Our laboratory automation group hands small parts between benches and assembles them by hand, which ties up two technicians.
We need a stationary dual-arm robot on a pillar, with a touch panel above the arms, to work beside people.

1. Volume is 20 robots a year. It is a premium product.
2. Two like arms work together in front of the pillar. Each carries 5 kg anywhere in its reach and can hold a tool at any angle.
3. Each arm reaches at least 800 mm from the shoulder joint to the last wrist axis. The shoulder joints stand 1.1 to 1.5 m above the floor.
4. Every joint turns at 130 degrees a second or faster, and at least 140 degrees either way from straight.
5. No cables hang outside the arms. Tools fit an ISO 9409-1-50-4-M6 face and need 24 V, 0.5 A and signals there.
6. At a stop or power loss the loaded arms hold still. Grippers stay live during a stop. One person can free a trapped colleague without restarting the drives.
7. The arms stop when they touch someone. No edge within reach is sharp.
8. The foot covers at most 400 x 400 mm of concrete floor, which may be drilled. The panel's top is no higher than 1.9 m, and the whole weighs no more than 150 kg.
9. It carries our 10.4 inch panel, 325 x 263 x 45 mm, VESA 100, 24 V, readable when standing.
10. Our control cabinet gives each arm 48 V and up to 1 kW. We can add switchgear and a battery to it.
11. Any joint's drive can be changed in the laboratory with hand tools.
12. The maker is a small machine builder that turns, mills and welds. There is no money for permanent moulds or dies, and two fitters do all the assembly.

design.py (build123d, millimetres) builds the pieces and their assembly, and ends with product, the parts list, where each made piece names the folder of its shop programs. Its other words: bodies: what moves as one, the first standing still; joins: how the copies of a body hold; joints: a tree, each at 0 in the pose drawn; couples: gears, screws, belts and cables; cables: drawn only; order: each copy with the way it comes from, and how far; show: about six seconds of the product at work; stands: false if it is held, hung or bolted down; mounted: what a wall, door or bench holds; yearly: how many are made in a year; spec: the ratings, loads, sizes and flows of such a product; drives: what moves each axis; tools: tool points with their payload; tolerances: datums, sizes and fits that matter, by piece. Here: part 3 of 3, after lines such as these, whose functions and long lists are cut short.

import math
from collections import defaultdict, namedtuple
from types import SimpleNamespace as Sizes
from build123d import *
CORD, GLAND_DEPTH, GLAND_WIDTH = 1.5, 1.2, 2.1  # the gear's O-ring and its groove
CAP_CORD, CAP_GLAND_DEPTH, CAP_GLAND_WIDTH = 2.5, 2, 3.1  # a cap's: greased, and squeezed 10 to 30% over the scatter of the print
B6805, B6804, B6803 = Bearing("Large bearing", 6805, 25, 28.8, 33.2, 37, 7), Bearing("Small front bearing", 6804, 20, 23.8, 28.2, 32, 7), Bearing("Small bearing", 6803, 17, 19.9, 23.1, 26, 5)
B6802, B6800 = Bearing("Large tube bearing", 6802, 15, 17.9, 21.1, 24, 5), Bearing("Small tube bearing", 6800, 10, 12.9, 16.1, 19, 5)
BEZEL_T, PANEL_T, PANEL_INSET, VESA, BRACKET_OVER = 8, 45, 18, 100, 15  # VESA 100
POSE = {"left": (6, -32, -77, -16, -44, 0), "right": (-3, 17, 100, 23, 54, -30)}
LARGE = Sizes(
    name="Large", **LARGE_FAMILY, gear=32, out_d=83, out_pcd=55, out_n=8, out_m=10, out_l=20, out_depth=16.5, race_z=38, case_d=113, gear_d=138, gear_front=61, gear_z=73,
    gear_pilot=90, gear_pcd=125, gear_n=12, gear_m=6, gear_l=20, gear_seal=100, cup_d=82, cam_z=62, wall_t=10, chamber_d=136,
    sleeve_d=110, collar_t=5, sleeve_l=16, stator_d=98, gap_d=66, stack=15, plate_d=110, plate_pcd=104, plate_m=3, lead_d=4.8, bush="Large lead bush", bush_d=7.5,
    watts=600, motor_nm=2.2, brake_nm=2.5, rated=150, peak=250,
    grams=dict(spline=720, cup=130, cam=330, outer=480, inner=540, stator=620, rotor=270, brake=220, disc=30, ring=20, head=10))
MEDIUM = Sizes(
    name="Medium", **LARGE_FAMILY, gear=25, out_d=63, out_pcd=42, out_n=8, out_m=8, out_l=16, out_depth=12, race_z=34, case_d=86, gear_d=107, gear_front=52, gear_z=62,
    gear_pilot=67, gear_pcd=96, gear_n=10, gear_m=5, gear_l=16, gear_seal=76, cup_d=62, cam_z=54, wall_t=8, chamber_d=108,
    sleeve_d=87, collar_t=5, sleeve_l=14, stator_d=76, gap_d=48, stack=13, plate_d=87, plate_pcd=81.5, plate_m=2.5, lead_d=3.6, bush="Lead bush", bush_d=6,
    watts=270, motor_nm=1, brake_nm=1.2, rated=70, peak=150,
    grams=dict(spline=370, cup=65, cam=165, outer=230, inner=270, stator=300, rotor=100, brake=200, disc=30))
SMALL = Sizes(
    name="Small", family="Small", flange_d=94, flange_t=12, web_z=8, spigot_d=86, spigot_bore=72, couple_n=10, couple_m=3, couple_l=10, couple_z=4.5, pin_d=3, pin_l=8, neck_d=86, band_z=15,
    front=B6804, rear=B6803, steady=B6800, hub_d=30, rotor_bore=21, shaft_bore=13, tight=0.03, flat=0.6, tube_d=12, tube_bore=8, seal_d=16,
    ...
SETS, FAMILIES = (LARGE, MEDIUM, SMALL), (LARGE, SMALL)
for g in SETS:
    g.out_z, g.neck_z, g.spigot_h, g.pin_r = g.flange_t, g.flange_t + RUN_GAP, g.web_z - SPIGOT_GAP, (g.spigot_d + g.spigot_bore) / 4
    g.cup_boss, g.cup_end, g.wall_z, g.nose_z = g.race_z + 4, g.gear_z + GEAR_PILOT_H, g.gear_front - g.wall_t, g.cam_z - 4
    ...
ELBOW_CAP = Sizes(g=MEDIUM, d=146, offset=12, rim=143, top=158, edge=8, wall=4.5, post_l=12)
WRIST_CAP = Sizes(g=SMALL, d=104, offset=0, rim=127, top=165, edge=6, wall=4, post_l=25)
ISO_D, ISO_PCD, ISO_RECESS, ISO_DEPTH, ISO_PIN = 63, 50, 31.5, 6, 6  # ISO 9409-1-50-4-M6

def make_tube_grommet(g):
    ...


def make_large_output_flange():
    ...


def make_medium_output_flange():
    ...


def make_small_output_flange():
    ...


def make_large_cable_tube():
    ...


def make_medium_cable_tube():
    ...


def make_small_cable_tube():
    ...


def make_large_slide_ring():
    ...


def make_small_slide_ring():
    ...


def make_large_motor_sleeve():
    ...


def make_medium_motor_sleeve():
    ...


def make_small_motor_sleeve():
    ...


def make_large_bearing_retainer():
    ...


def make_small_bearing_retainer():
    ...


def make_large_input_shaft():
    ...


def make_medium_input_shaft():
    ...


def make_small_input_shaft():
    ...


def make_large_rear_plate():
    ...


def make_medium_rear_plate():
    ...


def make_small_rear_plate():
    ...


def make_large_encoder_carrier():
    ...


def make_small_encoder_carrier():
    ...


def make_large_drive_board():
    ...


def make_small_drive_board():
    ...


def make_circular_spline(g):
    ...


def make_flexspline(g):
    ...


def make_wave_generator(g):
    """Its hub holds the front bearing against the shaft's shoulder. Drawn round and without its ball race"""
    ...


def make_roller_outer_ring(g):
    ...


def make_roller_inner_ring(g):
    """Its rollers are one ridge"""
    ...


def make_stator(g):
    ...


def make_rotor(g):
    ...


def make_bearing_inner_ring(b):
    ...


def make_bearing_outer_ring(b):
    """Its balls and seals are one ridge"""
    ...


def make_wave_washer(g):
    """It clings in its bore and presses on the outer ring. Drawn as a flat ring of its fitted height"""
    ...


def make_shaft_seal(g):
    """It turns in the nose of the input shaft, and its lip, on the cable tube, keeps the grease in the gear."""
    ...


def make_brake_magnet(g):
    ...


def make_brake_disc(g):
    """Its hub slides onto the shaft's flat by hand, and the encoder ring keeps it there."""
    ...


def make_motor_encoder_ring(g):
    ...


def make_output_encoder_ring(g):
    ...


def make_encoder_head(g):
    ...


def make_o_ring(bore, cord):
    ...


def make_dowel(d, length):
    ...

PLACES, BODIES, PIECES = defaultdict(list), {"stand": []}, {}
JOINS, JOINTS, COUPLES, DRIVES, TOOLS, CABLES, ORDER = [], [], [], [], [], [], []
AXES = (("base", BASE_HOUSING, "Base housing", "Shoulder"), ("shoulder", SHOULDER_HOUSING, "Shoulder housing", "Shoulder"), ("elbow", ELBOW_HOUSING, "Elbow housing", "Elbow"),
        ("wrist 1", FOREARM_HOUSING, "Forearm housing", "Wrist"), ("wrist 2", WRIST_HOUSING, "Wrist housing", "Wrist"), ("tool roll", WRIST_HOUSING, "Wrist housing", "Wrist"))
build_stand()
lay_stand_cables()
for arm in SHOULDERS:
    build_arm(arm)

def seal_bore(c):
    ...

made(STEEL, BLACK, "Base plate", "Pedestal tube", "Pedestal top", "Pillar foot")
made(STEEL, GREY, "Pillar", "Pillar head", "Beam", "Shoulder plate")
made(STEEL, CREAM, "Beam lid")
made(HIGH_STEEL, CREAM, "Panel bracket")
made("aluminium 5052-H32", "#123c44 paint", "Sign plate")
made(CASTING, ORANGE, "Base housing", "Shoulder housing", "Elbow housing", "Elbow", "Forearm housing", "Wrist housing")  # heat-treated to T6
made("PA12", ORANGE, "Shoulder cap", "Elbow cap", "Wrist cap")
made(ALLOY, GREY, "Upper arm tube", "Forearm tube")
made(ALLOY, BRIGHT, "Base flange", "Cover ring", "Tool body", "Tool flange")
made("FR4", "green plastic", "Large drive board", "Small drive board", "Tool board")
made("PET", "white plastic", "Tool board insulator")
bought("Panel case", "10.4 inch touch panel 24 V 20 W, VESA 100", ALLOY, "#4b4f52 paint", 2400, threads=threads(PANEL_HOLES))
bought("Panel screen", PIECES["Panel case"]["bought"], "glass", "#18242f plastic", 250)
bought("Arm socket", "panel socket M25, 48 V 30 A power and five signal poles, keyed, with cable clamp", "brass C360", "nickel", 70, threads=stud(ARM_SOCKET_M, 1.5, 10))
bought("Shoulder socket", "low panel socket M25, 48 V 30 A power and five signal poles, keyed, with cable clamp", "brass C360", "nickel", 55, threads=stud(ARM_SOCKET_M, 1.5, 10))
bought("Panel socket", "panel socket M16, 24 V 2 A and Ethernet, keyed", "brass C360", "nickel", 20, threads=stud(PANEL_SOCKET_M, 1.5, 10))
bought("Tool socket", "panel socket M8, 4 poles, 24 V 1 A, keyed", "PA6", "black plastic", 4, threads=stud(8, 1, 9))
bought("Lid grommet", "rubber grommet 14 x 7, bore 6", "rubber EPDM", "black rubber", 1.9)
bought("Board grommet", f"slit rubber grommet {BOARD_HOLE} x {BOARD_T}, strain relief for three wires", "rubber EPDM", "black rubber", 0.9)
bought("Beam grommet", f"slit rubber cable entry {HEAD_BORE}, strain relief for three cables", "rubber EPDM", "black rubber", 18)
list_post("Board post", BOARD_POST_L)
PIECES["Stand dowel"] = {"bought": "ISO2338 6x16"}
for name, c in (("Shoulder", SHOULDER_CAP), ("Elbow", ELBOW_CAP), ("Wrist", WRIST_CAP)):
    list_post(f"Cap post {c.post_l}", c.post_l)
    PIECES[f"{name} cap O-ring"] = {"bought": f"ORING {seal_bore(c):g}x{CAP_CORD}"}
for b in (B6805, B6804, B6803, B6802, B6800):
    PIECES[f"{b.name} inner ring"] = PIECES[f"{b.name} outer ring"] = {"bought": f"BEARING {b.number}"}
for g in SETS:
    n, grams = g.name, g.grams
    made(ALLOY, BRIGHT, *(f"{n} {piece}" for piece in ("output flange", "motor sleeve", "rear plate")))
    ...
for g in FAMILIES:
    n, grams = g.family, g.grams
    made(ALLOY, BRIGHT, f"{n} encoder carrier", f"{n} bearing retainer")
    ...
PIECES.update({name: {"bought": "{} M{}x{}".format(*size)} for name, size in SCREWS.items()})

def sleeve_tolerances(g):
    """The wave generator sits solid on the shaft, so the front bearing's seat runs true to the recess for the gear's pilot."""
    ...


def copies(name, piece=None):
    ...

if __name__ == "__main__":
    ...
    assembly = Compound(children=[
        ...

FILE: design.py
        *copies("Elbow cap O-ring", make_o_ring(seal_bore(ELBOW_CAP), CAP_CORD)),  # Elbow cap O-ring
        *copies("Wrist cap O-ring", make_o_ring(seal_bore(WRIST_CAP), CAP_CORD)),  # Wrist cap O-ring
        *copies("Large output flange", make_large_output_flange()),  # Large output flange
        *copies("Large cable tube", make_large_cable_tube()),  # Large cable tube
        *copies("Large motor sleeve", make_large_motor_sleeve()),  # Large motor sleeve
        *copies("Large bearing retainer", make_large_bearing_retainer()),  # Large bearing retainer
        *copies("Large input shaft", make_large_input_shaft()),  # Large input shaft
        *copies("Large rear plate", make_large_rear_plate()),  # Large rear plate
        *copies("Large slide ring", make_large_slide_ring()),  # Large slide ring
        *copies("Large encoder carrier", make_large_encoder_carrier()),  # Large encoder carrier
        *copies("Large drive board", make_large_drive_board()),  # Large drive board
        *copies("Large circular spline", make_circular_spline(LARGE)),  # Large circular spline
        *copies("Large flexspline", make_flexspline(LARGE)),  # Large flexspline
        *copies("Large wave generator", make_wave_generator(LARGE)),  # Large wave generator
        *copies("Large crossed roller outer ring", make_roller_outer_ring(LARGE)),  # Large crossed roller outer ring
        *copies("Large crossed roller inner ring", make_roller_inner_ring(LARGE)),  # Large crossed roller inner ring
        *copies("Large stator", make_stator(LARGE)),  # Large stator
        *copies("Large rotor", make_rotor(LARGE)),  # Large rotor
        *copies("Large brake magnet", make_brake_magnet(LARGE)),  # Large brake magnet
        *copies("Large brake disc", make_brake_disc(LARGE)),  # Large brake disc
        *copies("Large motor encoder ring", make_motor_encoder_ring(LARGE)),  # Large motor encoder ring
        *copies("Large output encoder ring", make_output_encoder_ring(LARGE)),  # Large output encoder ring
        *copies("Large encoder read head", make_encoder_head(LARGE)),  # Large encoder read head
        *copies("Large wave washer", make_wave_washer(LARGE)),  # Large wave washer
        *copies("Large shaft seal", make_shaft_seal(LARGE)),  # Large shaft seal
        *copies("Large tube grommet", make_tube_grommet(LARGE)),  # Large tube grommet
        *copies("Large gear O-ring", make_o_ring(LARGE.gear_seal, CORD)),  # Large gear O-ring
        *copies("Large coupling dowel", make_dowel(LARGE.pin_d, LARGE.pin_l)),  # Large coupling dowel
        *copies("Large coupling screw, thread lock"),  # Large coupling screw, thread lock
        *copies("Large output screw, thread lock"),  # Large output screw, thread lock
        *copies("Large gear screw, thread lock"),  # Large gear screw, thread lock
        *copies("Large sleeve screw, thread lock"),  # Large sleeve screw, thread lock
        *copies("Medium output flange", make_medium_output_flange()),  # Medium output flange
        *copies("Medium cable tube", make_medium_cable_tube()),  # Medium cable tube
        *copies("Medium motor sleeve", make_medium_motor_sleeve()),  # Medium motor sleeve
        *copies("Medium input shaft", make_medium_input_shaft()),  # Medium input shaft
        *copies("Medium rear plate", make_medium_rear_plate()),  # Medium rear plate
        *copies("Medium circular spline", make_circular_spline(MEDIUM)),  # Medium circular spline
        *copies("Medium flexspline", make_flexspline(MEDIUM)),  # Medium flexspline
        *copies("Medium wave generator", make_wave_generator(MEDIUM)),  # Medium wave generator
        *copies("Medium crossed roller outer ring", make_roller_outer_ring(MEDIUM)),  # Medium crossed roller outer ring
        *copies("Medium crossed roller inner ring", make_roller_inner_ring(MEDIUM)),  # Medium crossed roller inner ring
        *copies("Medium stator", make_stator(MEDIUM)),  # Medium stator
        *copies("Medium rotor", make_rotor(MEDIUM)),  # Medium rotor
        *copies("Medium brake magnet", make_brake_magnet(MEDIUM)),  # Medium brake magnet
        *copies("Medium brake disc", make_brake_disc(MEDIUM)),  # Medium brake disc
        *copies("Medium gear O-ring", make_o_ring(MEDIUM.gear_seal, CORD)),  # Medium gear O-ring
        *copies("Medium output screw, thread lock"),  # Medium output screw, thread lock
        *copies("Medium gear screw, thread lock"),  # Medium gear screw, thread lock
        *copies("Medium sleeve screw, thread lock"),  # Medium sleeve screw, thread lock
        *copies("Small output flange", make_small_output_flange()),  # Small output flange
        *copies("Small cable tube", make_small_cable_tube()),  # Small cable tube
        *copies("Small motor sleeve", make_small_motor_sleeve()),  # Small motor sleeve
        *copies("Small bearing retainer", make_small_bearing_retainer()),  # Small bearing retainer
        *copies("Small input shaft", make_small_input_shaft()),  # Small input shaft
        *copies("Small rear plate", make_small_rear_plate()),  # Small rear plate
        *copies("Small slide ring", make_small_slide_ring()),  # Small slide ring
        *copies("Small encoder carrier", make_small_encoder_carrier()),  # Small encoder carrier
        *copies("Small drive board", make_small_drive_board()),  # Small drive board
        *copies("Small circular spline", make_circular_spline(SMALL)),  # Small circular spline
        *copies("Small flexspline", make_flexspline(SMALL)),  # Small flexspline
        *copies("Small wave generator", make_wave_generator(SMALL)),  # Small wave generator
        *copies("Small crossed roller outer ring", make_roller_outer_ring(SMALL)),  # Small crossed roller outer ring
        *copies("Small crossed roller inner ring", make_roller_inner_ring(SMALL)),  # Small crossed roller inner ring
        *copies("Small stator", make_stator(SMALL)),  # Small stator
        *copies("Small rotor", make_rotor(SMALL)),  # Small rotor
        *copies("Small brake magnet", make_brake_magnet(SMALL)),  # Small brake magnet
        *copies("Small brake disc", make_brake_disc(SMALL)),  # Small brake disc
        *copies("Small motor encoder ring", make_motor_encoder_ring(SMALL)),  # Small motor encoder ring
        *copies("Small output encoder ring", make_output_encoder_ring(SMALL)),  # Small output encoder ring
        *copies("Small encoder read head", make_encoder_head(SMALL)),  # Small encoder read head
        *copies("Small wave washer", make_wave_washer(SMALL)),  # Small wave washer
        *copies("Small shaft seal", make_shaft_seal(SMALL)),  # Small shaft seal
        *copies("Small tube grommet", make_tube_grommet(SMALL)),  # Small tube grommet
        *copies("Small gear O-ring", make_o_ring(SMALL.gear_seal, CORD)),  # Small gear O-ring
        *copies("Small coupling dowel", make_dowel(SMALL.pin_d, SMALL.pin_l)),  # Small coupling dowel
        *copies("Small coupling screw, thread lock"),  # Small coupling screw, thread lock
        *copies("Small output screw, thread lock"),  # Small output screw, thread lock
        *copies("Small gear screw, thread lock"),  # Small gear screw, thread lock
        *copies("Small sleeve screw, thread lock"),  # Small sleeve screw, thread lock
        *copies("Large bearing inner ring", make_bearing_inner_ring(B6805)),  # Large bearing inner ring
        *copies("Large bearing outer ring", make_bearing_outer_ring(B6805)),  # Large bearing outer ring
        *copies("Small front bearing inner ring", make_bearing_inner_ring(B6804)),  # Small front bearing inner ring
        *copies("Small front bearing outer ring", make_bearing_outer_ring(B6804)),  # Small front bearing outer ring
        *copies("Small bearing inner ring", make_bearing_inner_ring(B6803)),  # Small bearing inner ring
        *copies("Small bearing outer ring", make_bearing_outer_ring(B6803)),  # Small bearing outer ring
        *copies("Large tube bearing inner ring", make_bearing_inner_ring(B6802)),  # Large tube bearing inner ring
        *copies("Large tube bearing outer ring", make_bearing_outer_ring(B6802)),  # Large tube bearing outer ring
        *copies("Small tube bearing inner ring", make_bearing_inner_ring(B6800)),  # Small tube bearing inner ring
        *copies("Small tube bearing outer ring", make_bearing_outer_ring(B6800)),  # Small tube bearing outer ring
        *copies("Plate screw M3"),  # Plate screw M3
        *copies("Plate screw M2.5"),  # Plate screw M2.5
        *copies("Retainer screw, thread lock"),  # Retainer screw, thread lock
        *copies("Encoder set screw, thread lock"),  # Encoder set screw, thread lock
        *copies("Foot screw"),  # Foot screw
        *copies("Beam screw"),  # Beam screw
        *copies("Base screw"),  # Base screw
        *copies("Lid screw"),  # Lid screw
        *copies("Bracket screw"),  # Bracket screw
        *copies("Panel screw"),  # Panel screw
        *copies("Tube screw"),  # Tube screw
        *copies("Brake screw"),  # Brake screw
        *copies("Cap screw"),  # Cap screw
        *copies("Tool board screw"),  # Tool board screw
        *copies("Tool flange screw"),  # Tool flange screw
    ])


def both_arms(angles, seconds):
    """The left arm goes to these angles, and the right arm mirrors it."""
    return {"move": {f"{side} {axis[0]}": way * angle - start for side, way in (("left", 1), ("right", -1)) for axis, angle, start in zip(AXES, angles, POSE[side])}, "seconds": seconds}


PICK, LIFT, MEET, TWIST = (-17, 8, -78, -21, -48, -20), (-7, 12, -103, 18, -45, -60), (-19, 35, -103, 66, 48, -90), (-19, 35, -103, 66, 48, 90)
SHOW = [both_arms(PICK, 1), both_arms(LIFT, 0.7), both_arms(MEET, 1.2), both_arms(TWIST, 1.6), both_arms(LIFT[:5] + (30,), 1.2)]
SHOW.append({"move": dict.fromkeys(SHOW[0]["move"], 0), "seconds": 1})

product = {
    "name": "Dual-arm collaborative robot on a pillar",
    "yearly": 20,
    "pieces": PIECES,
    "bodies": BODIES,
    "joins": JOINS,
    "joints": JOINTS,
    "couples": COUPLES,
    "drives": DRIVES,
    "tools": TOOLS,
    # Rails: each arm has its own 48 V, 1 kW supply in the control cabinet. Three lines come from it by the arm socket, the grey feed and the shoulder socket:
    #   motor power, through the contactor and a 15 A electronic breaker (20 A for two seconds), on the red and the black wire (1.5 mm2 FEP throughout; keyed XT30 plugs, 15 A, 30 A peak);
    #     the braking resistor and its chopper lie on the arm's side of the contactor;
    #   enable, 48 V 1.2 A through both channels of the safety relay and a 1.6 A fuse, which alone feeds the brake coils and the gate drivers' 12 V converters;
    #   logic, 48 V 0.7 A through a 1.6 A fuse, never switched: 3.3 V 0.3 A on each board for controller, bus and encoder, and 24 V 0.6 A at the tool socket, made on the tool board behind a 1 A fuse.
    #   Enable, logic, a 0 V core for the tool board and the CAN pair are the blue signal lead (5 x 0.25 mm2; keyed five-pole PH plugs, 2 A); the drive boards return by the black wire.
    #   J1 and J2 are fed at their inner sockets, J3 to J6 at their outer ones. The 0 V pole is joined only at the wrist boards' inner socket: the tool board returns through J6, and no motor current takes that core.
    #   No diode or converter leads from motor power to enable or logic.
    #   24 V 1 A for the touch panel comes from the cabinet through a 2 A fuse and the panel socket, on the black cable.
    #   No mains enters the robot, and the shells of the sockets earth the stand.
    # Motors: each hangs on the three-phase bridge of its joint's drive board by the yellow lead. J1 and J2: 11 A, 18 A peak, 3 x 1.5 mm2; J3: 5 A, 11 A peak, 3 x 0.75 mm2, both with keyed MR30 plugs (15 A, 30 A peak);
    #   J4 to J6: 3 A, 5 A peak, 3 x 0.35 mm2, keyed VH plug (10 A).
    # Brakes: each 48 V coil lies between the enable line and the brake switch of that board, by the brown lead (two-pole plug). If either opens, the brake closes.
    # Encoders: each read head is on the encoder socket of that board, by the grey lead (six-pole plug).
    # Bus: the CAN pair runs from the arm socket from board to board, and ends on the tool board, which reads the tool's signal by its grey lead.
    # Stop button: on the cabinet's floor station. Its safety relay opens both enable lines and both contactors: gates and coils go dead whatever the firmware does or the motors give back,
    #   while encoders, bus and gripper stay alive.
    # Release: with the contactors open, a hold-to-run pedal on a lead from that station feeds the enable line alone, and the brake chosen on the panel opens; the cabinet's battery carries enable, logic, panel and controller through a mains failure.
    "cables": CABLES,
    "tolerances": {f"{g.name} motor sleeve": sleeve_tolerances(g) for g in SETS},
    "order": ORDER,
    "show": SHOW,
    "stands": False,
    "mounted": ["Base plate-1"],
    "spec": {"grams": 128000,  # an estimate: two arms of 24 kg and a stand of 80 kg
             "volts": 48, "watts": 2000, "mates": [["Tool flange-1", f"PCD {ISO_PCD}"], ["Tool flange-2", f"PCD {ISO_PCD}"], ["Panel bracket-1", f"VESA {VESA}"]]},
}
